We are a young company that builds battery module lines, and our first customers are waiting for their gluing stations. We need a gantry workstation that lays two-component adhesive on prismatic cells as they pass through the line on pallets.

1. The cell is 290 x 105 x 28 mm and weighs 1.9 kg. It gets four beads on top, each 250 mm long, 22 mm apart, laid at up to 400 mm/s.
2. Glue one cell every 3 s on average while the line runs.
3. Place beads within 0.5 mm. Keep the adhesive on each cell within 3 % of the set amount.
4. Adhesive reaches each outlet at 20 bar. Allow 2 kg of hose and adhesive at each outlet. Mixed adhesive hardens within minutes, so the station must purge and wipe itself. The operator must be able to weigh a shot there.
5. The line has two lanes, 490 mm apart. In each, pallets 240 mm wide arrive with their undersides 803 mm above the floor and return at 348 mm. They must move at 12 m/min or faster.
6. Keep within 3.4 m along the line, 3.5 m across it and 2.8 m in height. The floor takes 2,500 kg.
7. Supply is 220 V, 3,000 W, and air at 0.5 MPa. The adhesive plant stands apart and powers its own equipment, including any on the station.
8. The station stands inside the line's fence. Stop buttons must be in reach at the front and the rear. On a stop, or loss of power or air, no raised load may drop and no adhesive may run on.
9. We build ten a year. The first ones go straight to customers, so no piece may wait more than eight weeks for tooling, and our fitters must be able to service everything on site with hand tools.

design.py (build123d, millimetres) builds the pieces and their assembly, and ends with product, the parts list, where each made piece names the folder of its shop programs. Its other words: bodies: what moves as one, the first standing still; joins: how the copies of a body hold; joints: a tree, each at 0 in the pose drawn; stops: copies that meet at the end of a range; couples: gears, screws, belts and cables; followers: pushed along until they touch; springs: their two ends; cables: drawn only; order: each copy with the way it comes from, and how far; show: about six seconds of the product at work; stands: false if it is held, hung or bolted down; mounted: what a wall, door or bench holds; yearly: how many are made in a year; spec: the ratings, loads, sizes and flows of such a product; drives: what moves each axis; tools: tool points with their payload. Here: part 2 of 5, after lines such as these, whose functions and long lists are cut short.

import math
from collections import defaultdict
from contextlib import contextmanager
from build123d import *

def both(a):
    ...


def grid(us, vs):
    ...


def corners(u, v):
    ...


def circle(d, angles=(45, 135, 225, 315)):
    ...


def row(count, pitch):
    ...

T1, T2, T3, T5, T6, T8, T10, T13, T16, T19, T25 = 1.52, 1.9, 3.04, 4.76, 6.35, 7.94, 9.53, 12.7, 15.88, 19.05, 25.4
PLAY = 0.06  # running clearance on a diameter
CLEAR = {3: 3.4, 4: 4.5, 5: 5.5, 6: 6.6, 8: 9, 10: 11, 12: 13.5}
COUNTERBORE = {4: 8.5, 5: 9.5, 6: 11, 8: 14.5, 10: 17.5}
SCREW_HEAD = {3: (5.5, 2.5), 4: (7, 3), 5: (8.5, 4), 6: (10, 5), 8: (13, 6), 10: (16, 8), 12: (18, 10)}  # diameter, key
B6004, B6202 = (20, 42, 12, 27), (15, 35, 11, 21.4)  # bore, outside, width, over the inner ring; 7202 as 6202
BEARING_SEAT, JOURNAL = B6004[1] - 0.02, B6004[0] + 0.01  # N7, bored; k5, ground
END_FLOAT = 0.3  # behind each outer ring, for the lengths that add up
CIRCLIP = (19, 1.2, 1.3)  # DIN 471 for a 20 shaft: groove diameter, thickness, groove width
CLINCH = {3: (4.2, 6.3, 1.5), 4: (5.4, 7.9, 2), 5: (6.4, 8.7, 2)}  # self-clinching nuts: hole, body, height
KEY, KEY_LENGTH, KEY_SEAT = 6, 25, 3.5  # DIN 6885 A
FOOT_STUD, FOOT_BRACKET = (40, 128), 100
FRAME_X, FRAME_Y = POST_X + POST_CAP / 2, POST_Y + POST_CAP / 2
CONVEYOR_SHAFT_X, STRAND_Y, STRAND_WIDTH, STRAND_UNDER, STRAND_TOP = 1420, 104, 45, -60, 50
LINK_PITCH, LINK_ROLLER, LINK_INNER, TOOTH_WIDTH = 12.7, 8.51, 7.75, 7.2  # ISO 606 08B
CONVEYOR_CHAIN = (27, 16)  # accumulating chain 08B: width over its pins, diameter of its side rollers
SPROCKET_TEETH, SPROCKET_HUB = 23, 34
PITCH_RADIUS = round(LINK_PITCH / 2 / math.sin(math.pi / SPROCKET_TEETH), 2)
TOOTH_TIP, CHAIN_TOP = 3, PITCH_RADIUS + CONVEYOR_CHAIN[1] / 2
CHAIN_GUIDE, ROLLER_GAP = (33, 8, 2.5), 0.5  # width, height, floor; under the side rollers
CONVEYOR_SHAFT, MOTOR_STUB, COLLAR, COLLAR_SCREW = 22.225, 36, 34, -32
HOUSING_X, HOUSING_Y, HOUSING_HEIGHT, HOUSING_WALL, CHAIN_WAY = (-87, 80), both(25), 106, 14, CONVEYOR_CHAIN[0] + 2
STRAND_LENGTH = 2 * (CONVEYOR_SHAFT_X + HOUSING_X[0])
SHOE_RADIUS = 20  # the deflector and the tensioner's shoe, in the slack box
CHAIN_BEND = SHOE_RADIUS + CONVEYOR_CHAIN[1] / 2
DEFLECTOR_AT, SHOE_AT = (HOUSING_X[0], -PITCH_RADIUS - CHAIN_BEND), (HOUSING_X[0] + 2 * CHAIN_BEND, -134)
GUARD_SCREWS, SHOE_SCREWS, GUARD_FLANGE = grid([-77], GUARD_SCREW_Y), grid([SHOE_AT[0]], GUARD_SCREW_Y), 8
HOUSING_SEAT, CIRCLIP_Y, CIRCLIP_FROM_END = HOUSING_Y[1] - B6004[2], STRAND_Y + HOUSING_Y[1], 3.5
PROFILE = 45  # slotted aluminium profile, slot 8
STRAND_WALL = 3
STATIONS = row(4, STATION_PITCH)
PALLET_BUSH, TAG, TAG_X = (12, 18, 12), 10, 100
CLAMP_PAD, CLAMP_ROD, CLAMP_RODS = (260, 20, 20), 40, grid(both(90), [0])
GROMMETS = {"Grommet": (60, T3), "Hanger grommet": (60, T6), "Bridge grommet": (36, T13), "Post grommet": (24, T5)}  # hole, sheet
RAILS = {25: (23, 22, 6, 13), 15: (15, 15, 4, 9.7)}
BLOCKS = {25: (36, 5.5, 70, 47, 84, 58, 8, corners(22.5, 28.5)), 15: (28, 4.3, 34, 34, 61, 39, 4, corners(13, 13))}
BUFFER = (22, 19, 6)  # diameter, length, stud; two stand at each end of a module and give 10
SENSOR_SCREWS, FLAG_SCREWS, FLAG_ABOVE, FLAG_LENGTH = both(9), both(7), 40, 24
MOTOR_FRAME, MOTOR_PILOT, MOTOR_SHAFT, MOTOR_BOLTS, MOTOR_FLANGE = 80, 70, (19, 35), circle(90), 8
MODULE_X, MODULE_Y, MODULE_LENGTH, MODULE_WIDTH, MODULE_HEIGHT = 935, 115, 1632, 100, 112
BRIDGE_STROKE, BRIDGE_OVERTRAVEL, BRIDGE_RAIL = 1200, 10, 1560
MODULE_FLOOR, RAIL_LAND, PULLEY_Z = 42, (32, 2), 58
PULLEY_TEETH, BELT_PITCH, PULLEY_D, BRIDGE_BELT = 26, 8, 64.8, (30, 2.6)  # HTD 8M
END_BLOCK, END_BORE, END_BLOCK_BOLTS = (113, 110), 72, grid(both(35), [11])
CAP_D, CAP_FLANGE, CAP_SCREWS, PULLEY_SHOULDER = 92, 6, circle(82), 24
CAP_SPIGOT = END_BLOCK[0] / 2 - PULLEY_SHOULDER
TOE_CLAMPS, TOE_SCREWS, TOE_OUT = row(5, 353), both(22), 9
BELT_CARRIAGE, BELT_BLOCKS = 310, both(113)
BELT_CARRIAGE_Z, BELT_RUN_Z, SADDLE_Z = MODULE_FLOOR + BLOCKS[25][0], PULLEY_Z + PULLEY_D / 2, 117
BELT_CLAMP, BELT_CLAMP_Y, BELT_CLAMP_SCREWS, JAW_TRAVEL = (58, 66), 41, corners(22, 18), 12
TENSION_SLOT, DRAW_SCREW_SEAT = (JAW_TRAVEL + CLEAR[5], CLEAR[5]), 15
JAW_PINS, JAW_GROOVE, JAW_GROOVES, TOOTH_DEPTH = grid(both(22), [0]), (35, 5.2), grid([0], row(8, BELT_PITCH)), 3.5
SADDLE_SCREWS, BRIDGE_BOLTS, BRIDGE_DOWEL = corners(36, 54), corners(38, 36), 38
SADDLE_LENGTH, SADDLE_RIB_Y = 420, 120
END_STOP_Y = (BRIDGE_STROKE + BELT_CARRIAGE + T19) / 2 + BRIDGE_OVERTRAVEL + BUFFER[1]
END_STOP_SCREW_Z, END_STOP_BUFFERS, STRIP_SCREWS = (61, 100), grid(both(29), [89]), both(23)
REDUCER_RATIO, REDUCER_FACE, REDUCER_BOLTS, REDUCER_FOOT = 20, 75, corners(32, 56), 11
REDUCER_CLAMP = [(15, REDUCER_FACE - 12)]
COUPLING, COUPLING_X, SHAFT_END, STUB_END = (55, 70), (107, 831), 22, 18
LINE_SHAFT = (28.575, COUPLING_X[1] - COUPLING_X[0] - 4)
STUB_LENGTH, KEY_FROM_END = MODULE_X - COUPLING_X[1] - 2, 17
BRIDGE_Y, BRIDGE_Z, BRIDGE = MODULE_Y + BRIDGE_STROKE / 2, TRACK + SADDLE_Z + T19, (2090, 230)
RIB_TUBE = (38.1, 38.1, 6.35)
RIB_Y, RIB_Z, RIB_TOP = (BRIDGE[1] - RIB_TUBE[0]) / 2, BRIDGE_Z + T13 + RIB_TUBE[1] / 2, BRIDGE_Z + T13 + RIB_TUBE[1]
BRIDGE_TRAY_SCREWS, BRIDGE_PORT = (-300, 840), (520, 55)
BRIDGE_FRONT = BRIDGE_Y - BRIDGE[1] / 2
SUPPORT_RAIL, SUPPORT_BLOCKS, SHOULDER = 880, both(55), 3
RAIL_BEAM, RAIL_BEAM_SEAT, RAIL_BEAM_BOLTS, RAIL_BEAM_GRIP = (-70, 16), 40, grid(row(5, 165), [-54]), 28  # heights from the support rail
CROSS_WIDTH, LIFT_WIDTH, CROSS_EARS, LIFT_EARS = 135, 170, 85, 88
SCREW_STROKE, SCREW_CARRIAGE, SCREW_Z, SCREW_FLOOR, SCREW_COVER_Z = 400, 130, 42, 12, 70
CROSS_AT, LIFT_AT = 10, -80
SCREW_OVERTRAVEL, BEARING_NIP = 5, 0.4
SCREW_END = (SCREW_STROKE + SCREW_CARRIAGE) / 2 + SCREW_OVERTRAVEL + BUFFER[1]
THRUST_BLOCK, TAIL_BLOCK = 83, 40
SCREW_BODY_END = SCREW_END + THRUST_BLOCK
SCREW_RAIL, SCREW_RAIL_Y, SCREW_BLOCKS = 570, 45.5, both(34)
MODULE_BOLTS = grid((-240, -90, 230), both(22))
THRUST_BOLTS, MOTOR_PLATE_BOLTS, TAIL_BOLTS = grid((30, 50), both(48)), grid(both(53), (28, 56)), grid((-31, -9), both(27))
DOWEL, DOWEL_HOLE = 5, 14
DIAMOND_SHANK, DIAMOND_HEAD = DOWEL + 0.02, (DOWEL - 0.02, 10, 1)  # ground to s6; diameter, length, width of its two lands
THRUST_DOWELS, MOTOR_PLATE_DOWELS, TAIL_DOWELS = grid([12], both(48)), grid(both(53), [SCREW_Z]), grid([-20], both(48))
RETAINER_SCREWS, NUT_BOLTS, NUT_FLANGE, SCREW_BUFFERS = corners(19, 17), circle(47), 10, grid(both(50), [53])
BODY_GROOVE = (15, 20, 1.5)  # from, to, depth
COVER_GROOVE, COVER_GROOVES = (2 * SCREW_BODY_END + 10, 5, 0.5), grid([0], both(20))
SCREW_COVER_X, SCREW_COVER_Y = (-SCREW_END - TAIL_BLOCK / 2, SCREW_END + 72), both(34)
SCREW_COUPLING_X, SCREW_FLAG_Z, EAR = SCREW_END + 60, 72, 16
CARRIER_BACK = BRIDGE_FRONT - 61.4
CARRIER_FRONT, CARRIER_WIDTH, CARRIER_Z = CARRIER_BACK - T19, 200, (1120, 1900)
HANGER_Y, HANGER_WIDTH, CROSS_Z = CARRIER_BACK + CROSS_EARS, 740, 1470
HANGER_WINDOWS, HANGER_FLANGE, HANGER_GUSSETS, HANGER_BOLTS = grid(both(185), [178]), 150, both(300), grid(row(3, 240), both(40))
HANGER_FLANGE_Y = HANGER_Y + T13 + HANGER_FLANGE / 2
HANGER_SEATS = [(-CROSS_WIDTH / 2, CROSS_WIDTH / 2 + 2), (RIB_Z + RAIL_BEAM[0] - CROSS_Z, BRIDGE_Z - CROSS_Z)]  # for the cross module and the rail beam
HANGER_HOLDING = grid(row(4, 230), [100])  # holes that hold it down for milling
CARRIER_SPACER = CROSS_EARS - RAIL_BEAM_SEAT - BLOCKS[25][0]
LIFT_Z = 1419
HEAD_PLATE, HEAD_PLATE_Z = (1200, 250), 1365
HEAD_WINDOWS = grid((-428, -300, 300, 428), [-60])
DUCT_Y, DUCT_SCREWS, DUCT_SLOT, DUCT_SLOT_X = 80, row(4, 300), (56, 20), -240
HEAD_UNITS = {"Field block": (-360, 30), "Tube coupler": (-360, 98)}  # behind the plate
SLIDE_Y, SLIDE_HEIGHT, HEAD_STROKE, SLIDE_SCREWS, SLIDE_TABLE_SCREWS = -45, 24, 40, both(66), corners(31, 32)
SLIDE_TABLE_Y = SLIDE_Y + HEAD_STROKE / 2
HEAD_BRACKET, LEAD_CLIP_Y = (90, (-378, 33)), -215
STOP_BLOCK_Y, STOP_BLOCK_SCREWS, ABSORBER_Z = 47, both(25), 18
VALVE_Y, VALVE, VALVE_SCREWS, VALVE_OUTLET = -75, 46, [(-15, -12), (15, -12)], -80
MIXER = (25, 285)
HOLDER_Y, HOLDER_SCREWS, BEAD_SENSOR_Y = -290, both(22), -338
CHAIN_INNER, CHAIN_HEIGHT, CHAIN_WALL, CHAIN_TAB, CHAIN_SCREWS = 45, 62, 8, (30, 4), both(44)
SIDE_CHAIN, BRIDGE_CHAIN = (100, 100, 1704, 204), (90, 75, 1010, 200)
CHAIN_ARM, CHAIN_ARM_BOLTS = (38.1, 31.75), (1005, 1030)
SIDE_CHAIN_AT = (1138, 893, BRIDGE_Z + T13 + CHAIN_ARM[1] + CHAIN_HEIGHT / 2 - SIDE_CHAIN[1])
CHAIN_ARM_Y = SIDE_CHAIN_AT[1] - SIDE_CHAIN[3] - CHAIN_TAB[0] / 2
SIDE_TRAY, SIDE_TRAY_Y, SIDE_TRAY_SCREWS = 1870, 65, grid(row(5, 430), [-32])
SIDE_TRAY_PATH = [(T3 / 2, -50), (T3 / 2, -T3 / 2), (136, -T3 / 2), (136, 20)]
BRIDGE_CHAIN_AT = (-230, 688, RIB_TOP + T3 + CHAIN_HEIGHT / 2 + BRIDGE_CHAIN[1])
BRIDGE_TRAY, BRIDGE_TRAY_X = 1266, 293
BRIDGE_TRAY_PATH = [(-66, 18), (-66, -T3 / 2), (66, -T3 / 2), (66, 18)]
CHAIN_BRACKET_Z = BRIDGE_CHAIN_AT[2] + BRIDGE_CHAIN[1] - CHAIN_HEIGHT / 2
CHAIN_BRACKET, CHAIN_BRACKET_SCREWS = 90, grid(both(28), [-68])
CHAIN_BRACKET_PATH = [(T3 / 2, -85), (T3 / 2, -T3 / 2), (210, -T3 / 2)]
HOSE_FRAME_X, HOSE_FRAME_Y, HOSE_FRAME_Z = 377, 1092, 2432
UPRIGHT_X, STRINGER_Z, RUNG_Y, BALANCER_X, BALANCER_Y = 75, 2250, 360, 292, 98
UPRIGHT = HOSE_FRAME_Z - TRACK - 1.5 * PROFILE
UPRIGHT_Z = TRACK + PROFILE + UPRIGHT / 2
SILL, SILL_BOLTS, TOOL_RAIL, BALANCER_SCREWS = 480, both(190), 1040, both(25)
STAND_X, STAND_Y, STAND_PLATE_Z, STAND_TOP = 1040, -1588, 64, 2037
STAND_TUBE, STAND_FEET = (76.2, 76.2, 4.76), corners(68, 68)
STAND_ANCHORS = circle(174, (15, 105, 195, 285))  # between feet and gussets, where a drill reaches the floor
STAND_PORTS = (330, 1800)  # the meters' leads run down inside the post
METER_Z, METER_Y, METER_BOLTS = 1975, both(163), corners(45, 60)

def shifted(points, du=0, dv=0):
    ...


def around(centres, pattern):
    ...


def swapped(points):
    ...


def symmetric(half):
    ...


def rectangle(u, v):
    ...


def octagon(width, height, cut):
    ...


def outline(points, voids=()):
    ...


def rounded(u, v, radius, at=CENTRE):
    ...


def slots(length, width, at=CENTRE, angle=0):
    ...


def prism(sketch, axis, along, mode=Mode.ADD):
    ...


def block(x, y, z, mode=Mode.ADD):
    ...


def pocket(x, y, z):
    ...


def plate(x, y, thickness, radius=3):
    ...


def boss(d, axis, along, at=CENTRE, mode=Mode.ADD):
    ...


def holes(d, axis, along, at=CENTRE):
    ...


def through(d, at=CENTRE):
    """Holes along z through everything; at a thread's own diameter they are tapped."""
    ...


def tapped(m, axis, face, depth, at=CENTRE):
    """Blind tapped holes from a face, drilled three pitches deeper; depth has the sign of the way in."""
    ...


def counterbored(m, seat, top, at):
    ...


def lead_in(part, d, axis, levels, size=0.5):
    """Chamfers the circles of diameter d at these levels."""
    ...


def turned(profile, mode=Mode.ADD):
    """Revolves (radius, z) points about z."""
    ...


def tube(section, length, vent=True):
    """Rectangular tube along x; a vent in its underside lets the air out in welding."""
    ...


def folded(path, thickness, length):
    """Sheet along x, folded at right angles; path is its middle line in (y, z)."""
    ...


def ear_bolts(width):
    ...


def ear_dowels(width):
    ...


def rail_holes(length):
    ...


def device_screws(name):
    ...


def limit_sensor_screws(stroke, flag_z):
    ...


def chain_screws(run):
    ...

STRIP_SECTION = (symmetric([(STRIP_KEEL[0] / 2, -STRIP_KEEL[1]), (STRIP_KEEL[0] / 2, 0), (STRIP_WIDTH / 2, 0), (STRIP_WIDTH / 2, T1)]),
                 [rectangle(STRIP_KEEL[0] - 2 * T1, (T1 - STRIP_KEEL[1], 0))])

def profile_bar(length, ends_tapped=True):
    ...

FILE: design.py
def make_toe_clamp():
    """A lever: it stands on its heel, is clear of the plate under its screws, and presses the lower lip of the module's groove."""
    with BuildPart() as clamp:
        prism(outline([(-4, 10), (0.5, 10), (0.5, 1), (15, 1), (15, 0), (18, 0), (18, 18), (-4, 18)]), "y", 75)
        through(CLEAR[6], grid([TOE_OUT], TOE_SCREWS))
    return clamp.part


def make_pulley_block():
    """The origin lies on the pulley's axis; the module's body meets it at -y."""
    width, length = END_BLOCK
    bolts = shifted(END_BLOCK_BOLTS, 0, -PULLEY_Z)
    with BuildPart() as housing:
        prism(outline(shifted(octagon(length, MODULE_HEIGHT, 2), 0, MODULE_HEIGHT / 2 - PULLEY_Z)), "x", width)
        holes(END_BORE, "x", width)
        lead_in(housing, END_BORE, "x", both(width / 2))
        prism(rounded(42, 88, 10), "y", (-length / 2, 0), Mode.SUBTRACT)  # belt window
        holes(5.8, "y", (0, length / 2), [(0, PULLEY_D / 2 + BRIDGE_BELT[1] + T10 / 2)])  # the key's way to the draw screw
        holes(CLEAR[8], "y", length, bolts)
        holes(COUNTERBORE[8], "y", (5, length / 2), bolts)
        for s in both(1):
            tapped(4, "x", s * width / 2, -s * 12, CAP_SCREWS)
    return housing.part


def bearing_cap_profile(bore):
    spigot, seat = (END_BORE - PLAY) / 2, BEARING_SEAT / 2
    outside = [(bore / 2, -CAP_FLANGE), (CAP_D / 2 - 1, -CAP_FLANGE), (CAP_D / 2, 1 - CAP_FLANGE), (CAP_D / 2, 0), (spigot, 0), (spigot, CAP_SPIGOT - 1), (spigot - 1, CAP_SPIGOT)]
    shoulder = CAP_SPIGOT - B6004[2] - END_FLOAT
    inside = [(seat + 0.5, CAP_SPIGOT), (seat, CAP_SPIGOT - 0.5), (seat, shoulder), (17, shoulder), (17, shoulder - 4), (bore / 2, shoulder - 4)]
    return outside + inside


def make_closed_bearing_cap():
    with BuildPart() as cap:
        turned(bearing_cap_profile(0))
        through(CLEAR[4], CAP_SCREWS)
    return cap.part


def make_open_bearing_cap():
    with BuildPart() as cap:
        turned(bearing_cap_profile(B6004[0] + 1))
        through(CLEAR[4], CAP_SCREWS)
    return cap.part


def pulley_shaft_profile(stub):
    seat, journal, end = SHAFT_END / 2 - 0.01, JOURNAL / 2, PULLEY_SHOULDER + B6004[2] + 1
    body = [(0, -end), (journal - 0.5, -end), (journal, 0.5 - end), (journal, -PULLEY_SHOULDER), (seat, -PULLEY_SHOULDER), (seat, PULLEY_SHOULDER),
            (journal, PULLEY_SHOULDER), (journal, end - 0.5), (journal - 0.5, end)]
    r = STUB_END / 2 - 0.01
    return body + ([(r, end), (r, STUB_LENGTH - 1), (r - 1, STUB_LENGTH), (0, STUB_LENGTH)] if stub else [(0, end)])


def keyseats(seats):
    """DIN 6885 seats in a shaft along z, open toward +y: (shaft diameter, place)."""
    for d, z in seats:
        prism(slots(KEY_LENGTH, KEY, [(0, z)], 90), "y", (d / 2 - KEY_SEAT, d), Mode.SUBTRACT)


DRIVE_SHAFT_KEYS = [(SHAFT_END, 0), (STUB_END, STUB_LENGTH - KEY_FROM_END)]
LINE_SHAFT_KEYS = [(SHAFT_END, z) for z in both(LINE_SHAFT[1] / 2 - KEY_FROM_END)]


def make_drive_shaft():
    with BuildPart() as shaft:
        turned(pulley_shaft_profile(True))
        keyseats(DRIVE_SHAFT_KEYS)
    return shaft.part


def make_idler_shaft():
    with BuildPart() as shaft:
        turned(pulley_shaft_profile(False))
        keyseats(DRIVE_SHAFT_KEYS[:1])
    return shaft.part


def necked_bar(d, length, end_d, end_length):
    """Profile of a bright bar with both ends turned down."""
    z = length / 2
    half = [(d / 2, z - end_length), (end_d / 2, z - end_length), (end_d / 2, z - 1), (end_d / 2 - 1, z), (0, z)]
    return [(r, -v) for r, v in reversed(half)] + half


LINE_SHAFT_PROFILE = necked_bar(*LINE_SHAFT, SHAFT_END - 0.02, COUPLING[1] / 2 - 2)
CONVEYOR_SHAFT_END = CIRCLIP_Y + CIRCLIP_FROM_END
CONVEYOR_SHAFT_PROFILE = necked_bar(CONVEYOR_SHAFT, 2 * CONVEYOR_SHAFT_END, JOURNAL, B6004[2] + CIRCLIP_FROM_END)
MOTOR_SHAFT_PROFILE = CONVEYOR_SHAFT_PROFILE[:-2] + shifted([(0, 0), (0, MOTOR_STUB - 1), (-1, MOTOR_STUB)], STUB_END / 2, CONVEYOR_SHAFT_END) + [(0, CONVEYOR_SHAFT_END + MOTOR_STUB)]
CONVEYOR_KEYS = [(CONVEYOR_SHAFT, y) for y in both(STRAND_Y - 3)] + [(STUB_END, CONVEYOR_SHAFT_END + MOTOR_STUB - KEY_FROM_END)]


def make_line_shaft():
    with BuildPart() as shaft:
        turned(LINE_SHAFT_PROFILE)
        keyseats(LINE_SHAFT_KEYS)
    return shaft.part


def conveyor_shaft(profile, keys):
    with BuildPart() as shaft:
        turned(profile)
        for s in both(1):
            turned(rectangle((CIRCLIP[0] / 2, JOURNAL), (s * CIRCLIP_Y, s * (CIRCLIP_Y + CIRCLIP[2]))), Mode.SUBTRACT)
        keyseats(keys)
    return shaft.part


def make_conveyor_shaft():
    return conveyor_shaft(CONVEYOR_SHAFT_PROFILE, CONVEYOR_KEYS[:2])


def make_conveyor_drive_shaft():
    return conveyor_shaft(MOTOR_SHAFT_PROFILE, CONVEYOR_KEYS)


BELT_BLOCK_BOLTS = around(grid([0], BELT_BLOCKS), swapped(BLOCKS[25][7]))
BELT_END_SCREWS = around(grid([0], both(BELT_CLAMP_Y)), BELT_CLAMP_SCREWS)


def make_belt_carriage():
    """The belt's teeth pass in a groove of its deck; two necks rise past the cover strip, and four horns meet the buffers."""
    deck, top, end = BELT_RUN_Z - BELT_CARRIAGE_Z, SADDLE_Z - BELT_CARRIAGE_Z, BELT_CARRIAGE / 2
    jaws = 2 * BELT_CLAMP_Y + BELT_CLAMP[1] + JAW_TRAVEL + 6
    with BuildPart() as carriage:
        block(84, BELT_CARRIAGE, (0, deck))
        for s in both(1):
            block((s * 30, s * 42), 124, (deck, top))
        for s, e in corners(1, 1):
            block((s * 18, s * 42), (e * (end - 10), e * end), (deck, 23))
        pocket(BRIDGE_BELT[0] + 2, BELT_CARRIAGE, (deck - TOOTH_DEPTH - 1, deck))
        prism(rounded(BELT_CLAMP[0] + 1, jaws, 7), "z", (deck + BRIDGE_BELT[1] - T10, deck), Mode.SUBTRACT)
        through(CLEAR[8], BELT_BLOCK_BOLTS)
        through(5, BELT_END_SCREWS)
        tapped(6, "z", top, -16, SADDLE_SCREWS)
    return carriage.part


def make_belt_jaw():
    """Its grooves take the teeth at one end of the belt; its two lands bear the plate above."""
    with BuildPart() as jaw:
        plate(*BELT_CLAMP, T10)
        pocket(BRIDGE_BELT[0] + 1, BELT_CLAMP[1], (T10 - BRIDGE_BELT[1], T10))
        prism(slots(*JAW_GROOVE, JAW_GROOVES), "z", (T10 - BRIDGE_BELT[1] - TOOTH_DEPTH, T10), Mode.SUBTRACT)
        extrude(slots(*TENSION_SLOT, BELT_CLAMP_SCREWS, 90), T10, mode=Mode.SUBTRACT)
        through(5, JAW_PINS)  # reamed H7
    return jaw.part


def make_belt_clamp():
    """Its slots reach over more than a tooth, so each side is locked where the bridge stands square."""
    with BuildPart() as clamp:
        plate(*BELT_CLAMP, T10)
        extrude(rounded(13, (DRAW_SCREW_SEAT, BELT_CLAMP[1]), 1.5), T10, mode=Mode.SUBTRACT)  # for the draw screw's head
        extrude(slots(*TENSION_SLOT, BELT_CLAMP_SCREWS, 90), T10, mode=Mode.SUBTRACT)
        through(5.2, JAW_PINS)
        holes(CLEAR[5], "y", BELT_CLAMP[1], [(0, T10 / 2)])
    return clamp.part


def make_belt_tensioner():
    """Pinned to the jaw at the belt's other end; a screw draws it toward the clamp before it is tightened in its slots."""
    with BuildPart() as tensioner:
        plate(*BELT_CLAMP, T10)
        extrude(slots(*TENSION_SLOT, BELT_CLAMP_SCREWS, 90), T10, mode=Mode.SUBTRACT)
        through(5.2, JAW_PINS)
        tapped(5, "y", BELT_CLAMP[1] / 2, -29, [(0, T10 / 2)])
    return tensioner.part


def make_end_stop():
    top = MODULE_HEIGHT - T1
    with BuildPart() as stop:
        block(86, T19, (MODULE_FLOOR, top))
        pocket(34, T19, (BELT_RUN_Z - 4, top))
        holes(BUFFER[2], "y", T19, END_STOP_BUFFERS)
        tapped(4, "z", top, -11, grid(STRIP_SCREWS, [0]))
        for s in both(1):
            tapped(6, "x", s * 43, -s * 12, grid([0], END_STOP_SCREW_Z))
    return stop.part


def make_cover_strip():
    """Its keel carries it from end stop to end stop, clear of the belt's clamps."""
    with BuildPart() as strip:
        prism(outline(*STRIP_SECTION), "y", MODULE_LENGTH - 1)
        through(CLEAR[4], grid(STRIP_SCREWS, both(END_STOP_Y)))
        through(CLEAR[5], shifted(BELT_END_SCREWS, 0, BRIDGE_STROKE / 2))  # the key's way to the belt's screws, with the bridge at the rear
    return strip.part


SADDLE_RIB_SCREWS = grid([0], (10, 30))


def make_saddle():
    with BuildPart() as saddle:
        plate(MODULE_WIDTH, SADDLE_LENGTH, T19)
        counterbored(6, T19 - 7, T19, SADDLE_SCREWS)
        counterbored(5, 7, 0, [(x, s * (SADDLE_RIB_Y + y)) for x, y in SADDLE_RIB_SCREWS for s in both(1)])
        through(8, BRIDGE_BOLTS)
        through(CLEAR[6], grid(both(35), both(150) + both(195)))
        through(CLEAR[5], BELT_END_SCREWS)  # the key's way to the belt's screws
        through(10, grid(both(BRIDGE_DOWEL), [0]))  # reamed H7
        tapped(3, "x", -MODULE_WIDTH / 2, 6, grid(FLAG_SCREWS, [T19 / 2]))
    return saddle.part


def make_saddle_rib():
    """One stands on each side of the bridge."""
    with BuildPart() as rib:
        extrude(outline([(0, 0), (70, 0), (70, 5), (10, 45), (0, 45)]), T13)
        tapped(5, "y", 0, 11, [(y, T13 / 2) for _, y in SADDLE_RIB_SCREWS])
    return rib.part


def make_reducer_seat():
    with BuildPart() as seat:
        plate(100, 140, T13)
        through(CLEAR[8], REDUCER_BOLTS)
    return seat.part


def make_bridge_plate():
    ends = grid(both(MODULE_X), [0])
    with BuildPart() as bridge:
        plate(*BRIDGE, T13)
        through(CLEAR[8], around(ends, BRIDGE_BOLTS) + shifted(HANGER_BOLTS, 0, HANGER_FLANGE_Y - BRIDGE_Y))
        through(10, around(ends, grid(both(BRIDGE_DOWEL), [0])))  # reamed H7
        through(8, grid(CHAIN_ARM_BOLTS, [CHAIN_ARM_Y - BRIDGE_Y]))
        through(CLEAR[5], around(ends, BELT_END_SCREWS))  # the key's way to the belts' screws
        through(GROMMETS["Bridge grommet"][0], [BRIDGE_PORT])
    return bridge.part


def make_rear_rib():
    with BuildPart() as rib:
        tube(RIB_TUBE, BRIDGE[0] - 2 * T3, vent=False)
        holes(4.5, "y", (0, RIB_TUBE[0]))  # vent
    return rib.part


def make_front_rib():
    with BuildPart() as rib:
        tube(RIB_TUBE, BRIDGE[0] - 2 * T3, vent=False)
        holes(4.5, "y", (0, -RIB_TUBE[0]))  # vent
    return rib.part


def make_cross_rib():
    with BuildPart() as rib:
        tube(RIB_TUBE, BRIDGE[1] - 2 * RIB_TUBE[0], vent=False)
        holes(5, "z", (0, RIB_TUBE[1]), [(BRIDGE_CHAIN_AT[1] - BRIDGE_Y, 0)])
    return rib.part


def make_rib_cap():
    with BuildPart() as cap:
        plate(RIB_TUBE[0] - 3, RIB_TUBE[1] - 3, T3, 6)
    return cap.part


def make_hanger_plate():
    """The origin lies on the cross module's middle line, on the back face.
    Both seats, and the shoulders that module and beam stand on, are milled in one set-up after welding."""
    with BuildPart() as hanger:
        plate(HANGER_WIDTH, (-76, BRIDGE_Z - CROSS_Z), T16)
        extrude(rounded(140, 96, 8, HANGER_WINDOWS), T16, mode=Mode.SUBTRACT)
        for seat in HANGER_SEATS:
            pocket(HANGER_WIDTH, seat, (T13, T16))
        through(CLEAR[6], shifted(MODULE_BOLTS, -CROSS_AT) + HANGER_HOLDING)
        through(8, shifted(RAIL_BEAM_BOLTS, 0, RIB_Z - CROSS_Z))
        through(30, shifted(swapped(MODULE_BOLTS[-2:]), 0, LIFT_Z - CROSS_Z))  # the driver's way to the lift module's screws
    return hanger.part


RAIL_BEAM_REBATE = (BRIDGE_Z - RIB_Z - 2, HANGER_Y - BRIDGE_FRONT + 2)


def make_rail_beam():
    """Holds the support rail in front of the bridge without touching it; the origin lies on the back face, at the rail's height."""
    with BuildPart() as beam:
        block(SUPPORT_RAIL, RAIL_BEAM, (0, RAIL_BEAM_SEAT))
        block(SUPPORT_RAIL, (RAIL_BEAM[0], -RAILS[25][0] / 2), (0, RAIL_BEAM_SEAT + SHOULDER))
        pocket(SUPPORT_RAIL, (RAIL_BEAM_REBATE[0], RAIL_BEAM[1]), (0, RAIL_BEAM_REBATE[1]))
        counterbored(8, RAIL_BEAM_GRIP, RAIL_BEAM_SEAT + SHOULDER, RAIL_BEAM_BOLTS)
        through(6, grid(rail_holes(SUPPORT_RAIL), [0]))
    return beam.part


def make_hanger_flange():
    with BuildPart() as flange:
        plate(HANGER_WIDTH - 60, HANGER_FLANGE, T13)
        through(8, HANGER_BOLTS)
    return flange.part


def gusset(length, height, thickness):
    """A triangle with blunt tips, its corner cut away for the weld that it spans."""
    extrude(outline([(8, 0), (length, 0), (length, 8), (8, height), (0, height), (0, 8)]), thickness)


def make_hanger_gusset():
    with BuildPart() as web:
        gusset(HANGER_FLANGE - 10, 280, T10)
    return web.part


SIDE_TRAY_NUTS = shifted(chain_screws(SIDE_CHAIN[2]), SIDE_TRAY_Y - SIDE_CHAIN_AT[1], SIDE_CHAIN_AT[0] - FRAME_X)
BRIDGE_TRAY_NUTS = shifted(chain_screws(BRIDGE_CHAIN[2]), BRIDGE_CHAIN_AT[0] - BRIDGE_TRAY_X)
CHAIN_BRACKET_NUTS = shifted(chain_screws(BRIDGE_CHAIN[3]), BRIDGE_CHAIN_AT[0], BRIDGE_CHAIN_AT[1] - CARRIER_BACK)


def make_side_tray():
    with BuildPart() as tray:
        folded(SIDE_TRAY_PATH, T3, SIDE_TRAY)
        holes(CLEAR[4], "y", (0, T3), SIDE_TRAY_SCREWS)
        through(CLINCH[5][0], SIDE_TRAY_NUTS)
    return tray.part


def make_bridge_tray():
    with BuildPart() as tray:
        folded(BRIDGE_TRAY_PATH, T3, BRIDGE_TRAY)
        through(CLEAR[5], shifted(grid(BRIDGE_TRAY_SCREWS, [0]), -BRIDGE_TRAY_X))
        through(CLINCH[5][0], BRIDGE_TRAY_NUTS)
    return tray.part


def make_chain_arm():
    """The origin lies under the side chain's middle."""
    bolts = shifted(grid(CHAIN_ARM_BOLTS, [0]), -SIDE_CHAIN_AT[0])
    with BuildPart() as arm:
        block((bolts[0][0] - 13, 58), *CHAIN_ARM)
        through(CLEAR[8], bolts)
        tapped(5, "z", CHAIN_ARM[1] / 2, -11, grid(CHAIN_SCREWS, [0]))
    return arm.part


def make_chain_bracket():
    with BuildPart() as bracket:
        folded(CHAIN_BRACKET_PATH, T3, CHAIN_BRACKET)
        holes(CLEAR[6], "y", (0, T3), CHAIN_BRACKET_SCREWS)
        through(CLINCH[5][0], CHAIN_BRACKET_NUTS)
    return bracket.part


# ---------------------------------------------------------------- cross and lift modules
SCREW_AXIS = [(0, SCREW_Z)]
SCREW_BLOCK_BOLTS = around(grid(SCREW_BLOCKS, both(SCREW_RAIL_Y)), BLOCKS[15][7])
SCREW_CARRIAGE_Z = SCREW_FLOOR + BLOCKS[15][0]
SCREW_CARRIAGE_SEAT = SCREW_CARRIAGE_Z + 20


def screw_module_body(width):
    """Milled from the solid; the rails lie against two ribs on its floor."""
    length, rail, (low, high, depth) = (-SCREW_END - TAIL_BLOCK, SCREW_BODY_END), SCREW_RAIL_Y - RAILS[15][0] / 2, BODY_GROOVE
    with BuildPart() as body:
        block(length, width, (0, 52))
        pocket(length, width - 8, (SCREW_FLOOR, 52))
        for s in both(1):
            block(SCREW_RAIL, (s * (rail - 6), s * rail), (SCREW_FLOOR, SCREW_FLOOR + SHOULDER))
            pocket(length, (s * (width / 2 - depth), s * width), (low, high))
        through(4, grid(rail_holes(SCREW_RAIL), both(SCREW_RAIL_Y)))
        through(6, MODULE_BOLTS + shifted(THRUST_BOLTS, SCREW_END) + shifted(TAIL_BOLTS, -SCREW_END))
        through(DOWEL, shifted(THRUST_DOWELS, SCREW_END) + shifted(TAIL_DOWELS, -SCREW_END))  # reamed H7
        holes(3, "y", (0, width), limit_sensor_screws(SCREW_STROKE, SCREW_FLAG_Z))
    return body.part

def screw_carriage(width, ears):
    """A boss for the ball nut, wings on the four blocks, and two ears that rise past the cover."""
    u, end, seat = width / 2, SCREW_CARRIAGE / 2, NUT_FLANGE - SCREW_CARRIAGE / 2
    section = symmetric([(25, 18), (25, SCREW_CARRIAGE_Z), (u - 5, SCREW_CARRIAGE_Z), (u - 5, 54), (u, 54), (u, ears), (u - EAR, ears), (u - EAR, 66)])
    with BuildPart() as carriage:
        prism(outline(section), "x", SCREW_CARRIAGE)
        holes(22, "x", SCREW_CARRIAGE, SCREW_AXIS)
        prism(rounded((-end - 20, seat), 78, 10), "z", (0, ears), Mode.SUBTRACT)  # sinks the nut's flange out of the buffers' stroke
        holes(36, "x", (seat, seat + 42), SCREW_AXIS)
        lead_in(carriage, 36, "x", [seat])
        tapped(6, "x", seat, 13, shifted(NUT_BOLTS, 0, SCREW_Z))
        counterbored(4, SCREW_CARRIAGE_SEAT, ears, SCREW_BLOCK_BOLTS)
        tapped(6, "z", ears, -16, ear_bolts(width))
        holes(5, "z", (ears - 14, ears), ear_dowels(width))  # reamed H7
        tapped(3, "y", u, -6, grid(FLAG_SCREWS, [SCREW_FLAG_Z]))
    return carriage.part


def motor_plate(width):
    with BuildPart() as flange:
        block((0, T13), width, (0, 2 * SCREW_Z))
        holes(MOTOR_PILOT, "x", (0, T13), SCREW_AXIS)
        lead_in(flange, MOTOR_PILOT, "x", [T13])
        holes(5, "x", (0, T13), shifted(MOTOR_BOLTS, 0, SCREW_Z))
        holes(CLEAR[6], "x", (0, T13), MOTOR_PLATE_BOLTS)
        holes(DOWEL, "x", (0, T13), MOTOR_PLATE_DOWELS)  # reamed H7
    return flange.part


def screw_module_cover(width):
    with BuildPart() as cover:
        plate((-SCREW_END - TAIL_BLOCK, SCREW_BODY_END - 0.5), width - 2 * EAR - 3, T3)
        through(CLEAR[4], grid(SCREW_COVER_X, SCREW_COVER_Y))
        prism(slots(*COVER_GROOVE[:2], COVER_GROOVES), "z", (T3 - COVER_GROOVE[2], T3), Mode.SUBTRACT)
    return cover.part


def make_cross_body():
    return screw_module_body(CROSS_WIDTH)


def make_lift_body():
    return screw_module_body(LIFT_WIDTH)


def make_cross_carriage():
    return screw_carriage(CROSS_WIDTH, CROSS_EARS)


def make_lift_carriage():
    return screw_carriage(LIFT_WIDTH, LIFT_EARS)


def make_tail_block():
    """Carries the screw's free end, and the buffers that stop the carriage."""
    with BuildPart() as tail:
        block((-TAIL_BLOCK, 0), 124, (SCREW_FLOOR, SCREW_COVER_Z))
        holes(B6202[1], "x", (-B6202[2] - 4, 0), SCREW_AXIS)  # H7: the outer ring floats
        lead_in(tail, B6202[1], "x", [0])
        counterbored(6, SCREW_FLOOR + 30, SCREW_COVER_Z, TAIL_BOLTS)
        holes(DOWEL, "z", (SCREW_FLOOR, SCREW_FLOOR + DOWEL_HOLE), TAIL_DOWELS)  # reamed H7
        tapped(BUFFER[2], "x", 0, -13, SCREW_BUFFERS)
        tapped(4, "z", SCREW_COVER_Z, -10, grid([-TAIL_BLOCK / 2], SCREW_COVER_Y))
    return tail.part


def make_cross_motor_plate():
    return motor_plate(CROSS_WIDTH)


def make_lift_motor_plate():
    return motor_plate(LIFT_WIDTH)


def make_cross_cover():
    return screw_module_cover(CROSS_WIDTH)


def make_lift_cover():
    return screw_module_cover(LIFT_WIDTH)


def make_thrust_block():
    """Holds the paired angular-contact bearings; the coupling turns between its cheeks."""
    with BuildPart() as housing:
        block((0, THRUST_BLOCK), 124, (SCREW_FLOOR, SCREW_COVER_Z))
        prism(rounded((27, THRUST_BLOCK + 20), 54, 10), "z", (0, SCREW_COVER_Z), Mode.SUBTRACT)
        holes(30, "x", (0, 30), SCREW_AXIS)
        holes(B6202[1], "x", (0, 2 * B6202[2] - BEARING_NIP), SCREW_AXIS)  # the outer rings stand proud, so the retainer clamps them
        lead_in(housing, B6202[1], "x", [0])
        counterbored(6, SCREW_FLOOR + 30, SCREW_COVER_Z, THRUST_BOLTS)
        tapped(4, "x", 0, 10, shifted(RETAINER_SCREWS, 0, SCREW_Z))
        tapped(BUFFER[2], "x", 0, 13, SCREW_BUFFERS)
        holes(DOWEL, "z", (SCREW_FLOOR, SCREW_FLOOR + DOWEL_HOLE), THRUST_DOWELS)  # reamed H7
        holes(DOWEL, "x", (THRUST_BLOCK - DOWEL_HOLE, THRUST_BLOCK), MOTOR_PLATE_DOWELS)
        tapped(6, "x", THRUST_BLOCK, -15, MOTOR_PLATE_BOLTS)
        tapped(4, "z", SCREW_COVER_Z, -10, grid([SCREW_COVER_X[1] - SCREW_END], SCREW_COVER_Y))
    return housing.part


def make_bearing_retainer():
    with BuildPart() as retainer:
        plate(52, 48, T5)
        through(29)
        through(CLEAR[4], RETAINER_SCREWS)
    return retainer.part


SUPPORT_BOLTS = around(grid(SUPPORT_BLOCKS, [0]), BLOCKS[25][7])


def make_carrier_spacer():
    """The fitting piece: it is faced to the gap measured between the support blocks and the carrier."""
    with BuildPart() as spacer:
        block(CARRIER_WIDTH, 76, (0, CARRIER_SPACER))
        through(CLEAR[8], SUPPORT_BOLTS)
    return spacer.part


def make_carrier_plate():
    """The origin lies on the cross carriage's middle, on the back face."""
    with BuildPart() as carrier:
        plate(CARRIER_WIDTH, tuple(z - CROSS_Z for z in CARRIER_Z), T19, 5)
        counterbored(6, T19 - 7, T19, ear_bolts(CROSS_WIDTH))
        counterbored(8, T19 - 9, T19, shifted(SUPPORT_BOLTS, 0, RIB_Z - CROSS_Z))
        through(5, ear_dowels(CROSS_WIDTH))  # reamed H7
        through(CLEAR[6], shifted(swapped(MODULE_BOLTS), 0, LIFT_Z - CROSS_Z))
        through(6, shifted(CHAIN_BRACKET_SCREWS, 0, CHAIN_BRACKET_Z - CROSS_Z))
    return carrier.part


# ---------------------------------------------------------------- heads
HEAD_CARRIAGE_Y = LIFT_Z + LIFT_AT - HEAD_PLATE_Z


def make_head_plate():
    stations = grid(STATIONS, [0])
    with BuildPart() as head:
        plate(*HEAD_PLATE, T16, 5)
        extrude(rounded(76, 80, 8, HEAD_WINDOWS), T16, mode=Mode.SUBTRACT)
        extrude(slots(*DUCT_SLOT, [(DUCT_SLOT_X, DUCT_Y)]), T16, mode=Mode.SUBTRACT)  # under the duct
        through(CLEAR[6], shifted(swapped(ear_bolts(LIFT_WIDTH)), 0, HEAD_CARRIAGE_Y) + around(stations, shifted(grid([0], SLIDE_SCREWS), 0, SLIDE_Y)))
        through(5, shifted(swapped(ear_dowels(LIFT_WIDTH)), 0, HEAD_CARRIAGE_Y))  # reamed H7
        through(6, around(stations, grid(STOP_BLOCK_SCREWS, [STOP_BLOCK_Y])))
        through(4, grid(DUCT_SCREWS, [DUCT_Y]) + [p for name, at in HEAD_UNITS.items() for p in shifted(swapped(device_screws(name)), *at)])
    return head.part


def make_stop_block():
    with BuildPart() as stop:
        block(76, T19, (0, 34.925))
        through(CLEAR[6], grid(STOP_BLOCK_SCREWS, [0]))
        holes(10, "y", T19, [(0, ABSORBER_Z)])  # M10 x 1 for the shock absorber
    return stop.part


def make_head_bracket():
    with BuildPart() as bracket:
        plate(*HEAD_BRACKET, T13)
        through(CLEAR[5], shifted(SLIDE_TABLE_SCREWS, 0, SLIDE_TABLE_Y))
        through(5, shifted(VALVE_SCREWS, 0, VALVE_Y) + grid(HOLDER_SCREWS, [HOLDER_Y]))
        through(4, shifted(device_screws("Bead sensor"), 0, BEAD_SENSOR_Y))
        extrude(slots(90, 14, grid(both(28), [LEAD_CLIP_Y]), 90), T13, mode=Mode.SUBTRACT)
        holes(4, "x", (28, HEAD_BRACKET[0] / 2), [(LEAD_CLIP_Y, T13 / 2)])
    return bracket.part


def make_mixer_holder():
    with BuildPart() as holder:
        block(60, T16, (0, VALVE / 2 - 0.5))
        holes(MIXER[0], "y", T16, [(0, VALVE / 2)])
        through(CLEAR[5], grid(HOLDER_SCREWS, [0]))
    return holder.part


def make_mixer_cap():
    """The origin lies on the mixer's axis; a gap of 1 to the holder lets the screws squeeze."""
    with BuildPart() as cap:
        block(60, T16, (0.5, 18))
        holes(MIXER[0], "y", T16)
        through(CLEAR[5], grid(HOLDER_SCREWS, [0]))
    return cap.part


# ---------------------------------------------------------------- hose frame and metering stands
def make_hose_sill():
    with BuildPart() as sill:
        profile_bar(SILL, ends_tapped=False)
        through(CLEAR[8], grid(both(UPRIGHT_X) + SILL_BOLTS, [0]))
    return sill.part


def make_hose_upright():
    with BuildPart() as upright:
        profile_bar(UPRIGHT)
        holes(CLEAR[8], "y", PROFILE, [(STRINGER_Z - UPRIGHT_Z, 0)])
    return upright.part


def make_hose_stringer():
    with BuildPart() as stringer:
        profile_bar(2 * HOSE_FRAME_Y - PROFILE)
    return stringer.part


def make_hose_long_bar():
    with BuildPart() as bar:
        add(make_hose_stringer())
        holes(CLEAR[8], "y", PROFILE, grid(both(RUNG_Y), [0]))
    return bar.part


def make_hose_end_bar():
    with BuildPart() as bar:
        profile_bar(2 * HOSE_FRAME_X + PROFILE, ends_tapped=False)
        through(CLEAR[8], grid(both(UPRIGHT_X), [0]))
        holes(CLEAR[8], "y", PROFILE, grid(row(3, HOSE_FRAME_X), [0]))
    return bar.part


def make_hose_rung():
    with BuildPart() as rung:
        profile_bar(HOSE_FRAME_X - PROFILE)
        through(CLEAR[6], [(BALANCER_X - HOSE_FRAME_X / 2, 0)])
    return rung.part


def make_tool_rail():
    with BuildPart() as rail:
        profile_bar(TOOL_RAIL, ends_tapped=False)
    return rail.part


def make_stand_plate():
    with BuildPart() as base:
        plate(200, 200, T16, 8)
        through(16, STAND_FEET)
        through(CLEAR[12], STAND_ANCHORS)
    return base.part


STAND_LENGTH = STAND_TOP - STAND_PLATE_Z - T16


def make_stand_post():
    with BuildPart() as post:
        tube(STAND_TUBE, STAND_LENGTH, vent=False)
        ports = [(z - STAND_TOP + STAND_LENGTH / 2, 0) for z in STAND_PORTS]
        holes(GROMMETS["Post grommet"][0], "z", (-STAND_TUBE[1], 0), ports)
        holes(4, "z", (-STAND_TUBE[1], 0), around(ports[:1], swapped(device_screws("Stand connector"))))
    return post.part


def make_stand_gusset():
    with BuildPart() as web:
        gusset(56, 130, T10)
    return web.part


def make_meter_plate():
    with BuildPart() as mount:
        plate(550, 170, T13)
        through(CLEAR[8], around(grid(METER_Y, [0]), METER_BOLTS))
    return mount.part


def make_meter_gusset():
    with BuildPart() as web:
        gusset(68, 230, T10)
    return web.part


# ---------------------------------------------------------------- standard parts
def hexagon(across_flats):
    with BuildSketch() as sketch:
        RegularPolygon(across_flats / 2, 6, major_radius=False)
    return sketch.sketch


def make_screw(m, length):
    """ISO 4762."""
    head, key = SCREW_HEAD[m]
    with BuildPart() as screw:
        boss(m, "z", (-length, 0))
        boss(head, "z", (0, m))
        prism(hexagon(key), "z", (0.45 * m, m), Mode.SUBTRACT)
    return screw.part


def make_tie_screw():
    """ISO 7380 M8 x 25."""
    with BuildPart() as screw:
        with BuildSketch(Plane.XZ):
            with BuildLine():
                Polyline((3, 4.4), (0, 4.4), (0, -25), (4, -25), (4, 0), (7, 0), (7, 0.7))
                SagittaArc((3, 4.4), (7, 0.7), 0.4)
            make_face()
        revolve(axis=Axis.Z)
        prism(hexagon(5), "z", (1.8, 4.4), Mode.SUBTRACT)
    return screw.part


def make_cover_cap():
    """0.2 tight in the strand's outer wall; it keeps fingers from the chain."""
    with BuildPart() as cap:
        boss(COUNTERBORE[8] + 0.2, "z", (-STRAND_WALL, 0))
        boss(17, "z", (0, 1))
    return cap.part


def make_set_screw():
    """ISO 4026 M6 x 6."""
    with BuildPart() as screw:
        boss(6, "z", (-6, 0))
        prism(hexagon(3), "z", (-2, 0), Mode.SUBTRACT)
    return screw.part


def make_shoulder_screw():
    """ISO 7379 8 x 40."""
    with BuildPart() as screw:
        boss(13, "z", (0, 5.5))
        boss(7.98, "z", (-CLAMP_ROD, 0))
        boss(6, "z", (-CLAMP_ROD - 11, 0))
        prism(hexagon(4), "z", (2, 5.5), Mode.SUBTRACT)
    return screw.part


def make_stud():
    with BuildPart() as stud:
        boss(8, "z", (-85, 0))
    return stud.part


def make_nut(m):
    """ISO 4032."""
    across_flats, height = {5: (8, 4.7), 16: (24, 14.8)}[m]
    with BuildPart() as nut:
        extrude(hexagon(across_flats), height)
        through(m)
    return nut.part


def make_clinch_nut(m):
    hole, body, height = CLINCH[m]
    with BuildPart() as nut:
        boss(hole, "z", (-0.9, 0))
        boss(body, "z", (0, height))
        through(m)
    return nut.part


def make_circlip():
    """DIN 471."""
    bore, thickness, _ = CIRCLIP
    eyes = grid(both(3), [11.2])
    with BuildPart() as clip:
        boss(bore + 4, "z", (0, thickness), [(0, -0.6)])
        boss(4, "z", (0, thickness), eyes)
        through(bore)
        through(2, eyes)
        pocket(2.4, (0, bore), (0, thickness))
    return clip.part


def make_slot_nut():
    with BuildPart() as nut:
        block(22, 13.5, (-6.4, 0))
        block(22, 7.8, (0, 1.2))
        through(6)
    return nut.part


def make_dowel(d, length):
    """ISO 2338."""
    with BuildPart() as dowel:
        boss(d, "z", (0, length))
        lead_in(dowel, d, "z", (0, length))
    return dowel.part


def make_diamond_dowel():
    """Its head is relieved along y, toward the round dowel, so the pair takes an error in the holes' pitch."""
    d, length, land = DIAMOND_HEAD
    head = (length, 2 * length)
    with BuildPart() as dowel:
        boss(DIAMOND_SHANK, "z", (0, length))
        boss(d, "z", head)
        lead_in(dowel, DIAMOND_SHANK, "z", [0])
        lead_in(dowel, d, "z", head[1:])
        for s in both(1):
            prism(outline(symmetric([(0.5, s * 1.8), (d / 2, s * land / 2), (d, s * land / 2), (d, s * d)])), "z", head, Mode.SUBTRACT)
    return dowel.part


def make_locating_pin():
    shank, head = 8.03 / 2, (PALLET_BUSH[0] - PLAY) / 2  # ground to s6, 0.03 tight in the table
    with BuildPart() as pin:
        turned([(0, -12), (3.5, -12), (shank, -11), (shank, 0), (head, 0), (head, 9), (3.5, 14), (0, 14)])
    return pin.part


def make_diamond_pin():
    """Relieved along x, so that an error in the holes' pitch can't jam the pallet."""
    with BuildPart() as pin:
        add(make_locating_pin())
        for u, v in corners(1, 1):
            prism(outline([(4.5 * u, 0), (8 * u, 0), (8 * u, 8 * v), (0.5 * u, 8 * v)]), "z", (0, 14), Mode.SUBTRACT)
    return pin.part


def make_pallet_bush():
    """DIN 179 A, 0.04 tight in the pallet."""
    bore, outside, length = PALLET_BUSH
    with BuildPart() as bush:
        boss(outside + 0.04, "z", (0, length))
        through(bore)
        lead_in(bush, bore, "z", [0])
    return bush.part


def make_radio_tag():
    with BuildPart() as tag:
        boss(TAG, "z", (0, 4.5))
    return tag.part


def make_key():
    with BuildPart() as key:
        prism(slots(KEY_LENGTH, KEY, angle=90), "y", (0, KEY))
    return key.part


def race(bearing, play):
    _, _, width, ring = bearing
    r = ring / 2 + play
    return [(r, 0), (r, width / 3 - play), (r + 1, width / 3 - play), (r + 1, 2 * width / 3 + play), (r, 2 * width / 3 + play), (r, width)]


def make_inner_ring(bearing):
    with BuildPart() as ring:
        turned([(bearing[0] / 2, 0), *race(bearing, 0), (bearing[0] / 2, bearing[2])])
    return ring.part


def make_outer_ring(bearing):
    with BuildPart() as ring:
        turned([(bearing[1] / 2, 0), *race(bearing, PLAY), (bearing[1] / 2, bearing[2])])
    return ring.part


def make_levelling_foot():
    with BuildPart() as foot:
        turned([(0, 0), (40, 0), (40, 24), (36, 28), (0, 28)])
        prism(hexagon(24), "z", (28, FOOT_STUD[0]))
        boss(16, "z", FOOT_STUD)
    return foot.part


def make_floor_anchor(seat):  # the 120 in the floor isn't drawn or weighed
    """Bonded into a hole drilled through the levelled plate; its nut and washer bear at seat."""
    with BuildPart() as anchor:
        boss(12, "z", (0, seat + 18))
        boss(24, "z", (seat, seat + 2.5))
        prism(hexagon(18), "z", (seat + 2.5, seat + 13))
    return anchor.part


def make_buffer(size):
    d, length, stud = size
    with BuildPart() as buffer:
        boss(d, "z", (0, length))
        boss(stud, "z", (-10, 0))
    return buffer.part


def rail_section(size, play=0):
    width, height = RAILS[size][:2]
    u, waist = width / 2 + play, 0.36 * width + play
    return outline(symmetric([(u, -play), (u, 0.45 * height), (waist, 0.58 * height), (waist, 0.68 * height), (u, 0.8 * height), (u, height + play)]))


def make_rail(size, length):
    _, height, m, grip = RAILS[size]
    at = grid(rail_holes(length), [0])
    with BuildPart() as rail:
        prism(rail_section(size), "x", length)
        through(CLEAR[m], at)
        holes(SCREW_HEAD[m][0] + 1, "z", (grip, height), at)
    return rail.part


def make_rail_block(size):
    height, gap, width, body, length, steel, m, bolts = BLOCKS[size]
    with BuildPart() as carriage:
        block(length, body - 1, (gap, height - 1.5))
        block(steel, body, (gap, height))
        block(steel, width, (height - 14, height))
        prism(rail_section(size, PLAY), "x", length, Mode.SUBTRACT)
        holes(m, "z", (height - 1.75 * m, height), bolts)
    return carriage.part


def make_ball_screw():
    journal, drive = SCREW_END + 36, SCREW_COUPLING_X - 2
    with BuildPart() as screw:
        boss(20, "z", (-SCREW_END, SCREW_END - BEARING_NIP))
        boss(B6202[0] + 0.01, "z", (-SCREW_END - 13, 0))
        boss(B6202[0], "z", (0, journal))
        boss(12, "z", (0, drive))
        lead_in(screw, 12, "z", [drive])
    return screw.part


def make_ball_nut():
    """DIN 69051 flange; it seats on z = 0."""
    with BuildPart() as nut:
        boss(58, "z", (-NUT_FLANGE, 0))
        block(60, 44, (-NUT_FLANGE, 0), Mode.INTERSECT)
        boss(36 - PLAY, "z", (0, 40))
        through(20 + PLAY)
        through(CLEAR[6], NUT_BOLTS + circle(47, (0, 180)))
    return nut.part


def make_lock_nut():
    with BuildPart() as nut:
        boss(21, "z", (0, 6))
        prism(hexagon(22), "z", (6, 12))
        through(B6202[0])
    return nut.part


def make_screw_coupling():
    with BuildPart() as coupling:
        boss(34, "z", 8)
        for s in both(1):
            boss(40, "z", (s * 4, s * 21))
        holes(12, "z", (-21, 0))
        holes(MOTOR_SHAFT[0], "z", (0, 21))
    return coupling.part


def make_line_coupling():
    """Bore 18 toward -z and 22 toward +z, both keyed."""
    d, length = COUPLING
    with BuildPart() as coupling:
        boss(d - 10, "z", 12)
        for s, bore in ((-1, STUB_END), (1, SHAFT_END)):
            boss(d, "z", (s * 6, s * length / 2))
            holes(bore, "z", (0, s * length / 2))
            pocket(KEY, (0, bore / 2 + 2.8), (0, s * length / 2))
            screw = [(-19, s * 26)]
            pocket(2, (-d, 0), (s * 16, s * length / 2))  # each hub's slit and clamp screw
            pocket(d, (-d, 0), (s * 15, s * 17))
            holes(COUNTERBORE[6], "x", (s * 7, s * d), screw)
            boss(SCREW_HEAD[6][0], "x", (s * 7, s * 13), screw)
            boss(6, "x", 2, screw)
    return coupling.part


def toothed_disc(d, width, teeth, groove):
    with BuildSketch() as sketch:
        Circle(d / 2)
        with PolarLocations(d / 2, teeth, start_angle=180 / teeth):
            Rectangle(groove, groove, mode=Mode.SUBTRACT)
    prism(sketch.sketch, "z", width)


def make_bridge_pulley():
    with BuildPart() as pulley:
        toothed_disc(PULLEY_D, BRIDGE_BELT[0] + 2, PULLEY_TEETH, 4.5)
        for s in both(1):
            boss(70, "z", (s * (BRIDGE_BELT[0] / 2 + 1), s * (BRIDGE_BELT[0] / 2 + 2.5)))
        boss(36, "z", 2 * PULLEY_SHOULDER - 2)
        boss(B6004[3] - 0.5, "z", 2 * PULLEY_SHOULDER)
        through(SHAFT_END)
        pocket(KEY, (0, SHAFT_END / 2 + 2.8), 2 * PULLEY_SHOULDER)
    return pulley.part


def keyed_bore(d):
    through(d + PLAY)
    pocket(KEY, (0, d / 2 + 2.8), 200)


def make_conveyor_sprocket():
    """Its hub bears on the bearing's inner ring."""
    with BuildSketch() as teeth:
        Circle(PITCH_RADIUS + TOOTH_TIP)
        with PolarLocations(PITCH_RADIUS, SPROCKET_TEETH, start_angle=90 + 180 / SPROCKET_TEETH):  # a tooth stands over the keyway
            Circle(LINK_ROLLER / 2, mode=Mode.SUBTRACT)
            Polygon((-1.5, -3.9), (4, -6), (4, 6), (-1.5, 3.9), align=None, mode=Mode.SUBTRACT)
    with BuildPart() as sprocket:
        prism(teeth.sketch, "z", TOOTH_WIDTH)
        boss(SPROCKET_HUB, "z", (0, HOUSING_SEAT - 1))
        boss(B6004[3] - 0.5, "z", (0, HOUSING_SEAT))
        keyed_bore(CONVEYOR_SHAFT)
    return sprocket.part


def make_shaft_collar():
    """Holds a sprocket against its bearing; the origin is the sprocket's."""
    with BuildPart() as collar:
        boss(SPROCKET_HUB, "z", (-TOOTH_WIDTH / 2 - COLLAR, -TOOTH_WIDTH / 2))
        keyed_bore(CONVEYOR_SHAFT)
        holes(6, "y", (-SPROCKET_HUB, 0), [(0, COLLAR_SCREW)])
    return collar.part


# What the chain runs round, clockwise: x, z and pitch radius, negative where it bends backward
CHAIN_WHEELS = [(-CONVEYOR_SHAFT_X, 0, PITCH_RADIUS), (CONVEYOR_SHAFT_X, 0, PITCH_RADIUS),
                (CONVEYOR_SHAFT_X + SHOE_AT[0], SHOE_AT[1], CHAIN_BEND), (CONVEYOR_SHAFT_X + DEFLECTOR_AT[0], DEFLECTOR_AT[1], -CHAIN_BEND)]


def chain_loop(offset):
    """All within the chain's pitch line, moved out by offset."""
    runs = []
    for (x, z, r), (u, v, s) in zip(CHAIN_WHEELS, CHAIN_WHEELS[1:] + CHAIN_WHEELS[:1]):
        angle = math.atan2(v - z, u - x) + math.acos((r - s) / math.hypot(u - x, v - z))
        out = Vector(math.cos(angle), math.sin(angle))
        runs.append((Vector(x, z) + out * (r + offset), Vector(u, v) + out * (s + offset)))
    with BuildSketch() as sketch:
        with BuildLine():
            for (a, b), (c, _) in zip(runs, runs[1:] + runs[:1]):
                Line(a, b)
                TangentArc(b, c, tangent=b - a)
        make_face()
    return sketch.sketch


def make_conveyor_chain():  # drawn as one band with grooves for the teeth and the guides' ribs
    width, height = CONVEYOR_CHAIN
    with BuildPart() as chain:
        prism(chain_loop(LINK_ROLLER / 2), "y", LINK_INNER)
        for s in both(1):
            prism(chain_loop(height / 2), "y", (s * LINK_INNER / 2, s * width / 2))
        prism(chain_loop(-height / 2), "y", width, Mode.SUBTRACT)
        prism(chain_loop(-LINK_ROLLER / 2), "y", LINK_INNER, Mode.SUBTRACT)
        holes(2 * (PITCH_RADIUS + TOOTH_TIP), "y", LINK_INNER, grid(both(CONVEYOR_SHAFT_X), [0]))
    return chain.part


def make_chain_guide():
    """The chain's middle rollers run on the rib, so the side rollers that carry the pallets turn freely."""
    width, height, floor = CHAIN_GUIDE
    with BuildPart() as guide:
        block(STRAND_LENGTH, width, (0, height))
        pocket(STRAND_LENGTH, CONVEYOR_CHAIN[0] + 1, (floor, height))
        block(STRAND_LENGTH, TOOTH_WIDTH, (floor, floor + ROLLER_GAP + (CONVEYOR_CHAIN[1] - LINK_ROLLER) / 2))
    return guide.part


def make_chain_tensioner():
    """The origin is the middle of the shoe."""
    top = -HOUSING_HEIGHT / 2 - SHOE_AT[1]
    with BuildPart() as tensioner:
        boss(2 * SHOE_RADIUS, "y", CONVEYOR_CHAIN[0])
        pocket(2 * SHOE_RADIUS, CONVEYOR_CHAIN[0], (6, SHOE_RADIUS))
        boss(8, "z", (0, top), grid(both(8), [0]))
        block(30, 20, (14, top))
        block(30, 44, (top - GUARD_FLANGE, top))
        through(CLEAR[4], shifted(SHOE_SCREWS, -SHOE_AT[0]))
    return tensioner.part


def make_belt(centres, pulley, section):  # drawn closed and without teeth
    width, thickness = section
    with BuildPart() as belt:
        with BuildSketch():
            SlotCenterToCenter(centres, pulley + 2 * thickness)
            SlotCenterToCenter(centres, pulley, mode=Mode.SUBTRACT)
        extrude(amount=width / 2, both=True)
    return belt.part


def make_cable_chain(size, moving):  # the links are drawn as two sleeves, the lying run and what travels over it
    """The origin is the middle of the bend; both runs point along x."""
    inner, radius, lower, upper = size
    width = inner + 2 * CHAIN_WALL
    with BuildPart() as chain:
        with BuildLine(Plane.XZ) as way:
            Line((lower, -radius), (0, -radius))
            ThreePointArc((0, -radius), (-radius, 0), (0, radius))
            Line((0, radius), (upper, radius))
        with BuildSketch(Plane.YZ.offset(lower)):
            with Locations((0, -radius)):
                Rectangle(width, CHAIN_HEIGHT)
                Rectangle(inner, CHAIN_INNER, mode=Mode.SUBTRACT)
        sweep(path=way.wire())
        for run, z in ((lower, -radius - CHAIN_HEIGHT / 2), (upper, radius - CHAIN_HEIGHT / 2)):
            block((run, run + CHAIN_TAB[0]), width, (z, z + CHAIN_TAB[1]))
            holes(CLEAR[5], "z", (z, z + CHAIN_TAB[1]), chain_screws(run))
        level = CHAIN_HEIGHT / 2 - radius
        pocket(3 * lower, 2 * width, (-2 * radius, level + 0.6) if moving else (level + 0.3, 2 * radius))
    return chain.part


# ---------------------------------------------------------------- motors and cylinders
def make_servo_case(length):
    """The flange lies on z = 0; the encoder sits under the rear cap, the two sockets on +y."""
    with BuildPart() as case:
        prism(rounded(MOTOR_FRAME, MOTOR_FRAME, 5), "z", (-MOTOR_FLANGE, 0))
        prism(outline(octagon(MOTOR_FRAME, MOTOR_FRAME, 24)), "z", (22 - length, -MOTOR_FLANGE))
        prism(outline(octagon(MOTOR_FRAME - 3, MOTOR_FRAME - 3, 23)), "z", (-length, 22 - length))
        boss(MOTOR_PILOT - PLAY, "z", (0, 3))
        boss(16, "y", (30, MOTOR_FRAME / 2 + 12), [(0, 12 - length), (0, 38 - length)])
        holes(CLEAR[5], "z", (-MOTOR_FLANGE, 0), MOTOR_BOLTS)
        holes(36, "z", (-length, 1 - length))  # the cap's recess and screws
        holes(8, "z", (-length, 3 - length), circle(58))
        boss(5.5, "z", (0.5 - length, 3 - length), circle(58))
        holes(MOTOR_SHAFT[0] + PLAY, "z", (-80, 3))
        holes(45, "z", (-66.1, -15.9))
    return case.part


def make_servo_rotor():
    with BuildPart() as rotor:
        boss(MOTOR_SHAFT[0], "z", (-78, MOTOR_SHAFT[1]))
        boss(44, "z", (-66, -16))
        lead_in(rotor, MOTOR_SHAFT[0], "z", [MOTOR_SHAFT[1]])
    return rotor.part


def make_reducer_case():
    """The origin lies where input and output cross."""
    under = T13 - PULLEY_Z
    with BuildPart() as case:
        block(90, 90, (under, REDUCER_FACE))
        block(90, 134, (under, under + REDUCER_FOOT))
        boss(80, "x", 124)
        holes(CLEAR[8], "z", (under, 0), REDUCER_BOLTS)
        holes(STUB_END + PLAY, "x", 124)
        holes(62, "x", 40.2)
        holes(32 + PLAY, "z", (20, REDUCER_FACE))
        holes(41, "z", (41.9, 50.1))
        holes(56, "z", (REDUCER_FACE - 20, REDUCER_FACE))
        holes(10, "y", (0, 45), REDUCER_CLAMP)  # the key's way to the clamp screw
        holes(MOTOR_PILOT, "z", (REDUCER_FACE - 4, REDUCER_FACE))
        holes(5, "z", (REDUCER_FACE - 15, REDUCER_FACE), MOTOR_BOLTS)
    return case.part


def make_reducer_output():
    end = COUPLING_X[0] - 2
    with BuildPart() as shaft:
        boss(STUB_END, "x", 2 * end)
        boss(60, "x", 40)
        prism(slots(KEY_LENGTH, KEY, grid(both(end - KEY_FROM_END), [0])), "z", (0, STUB_END / 2 + KEY - KEY_SEAT))
    return shaft.part
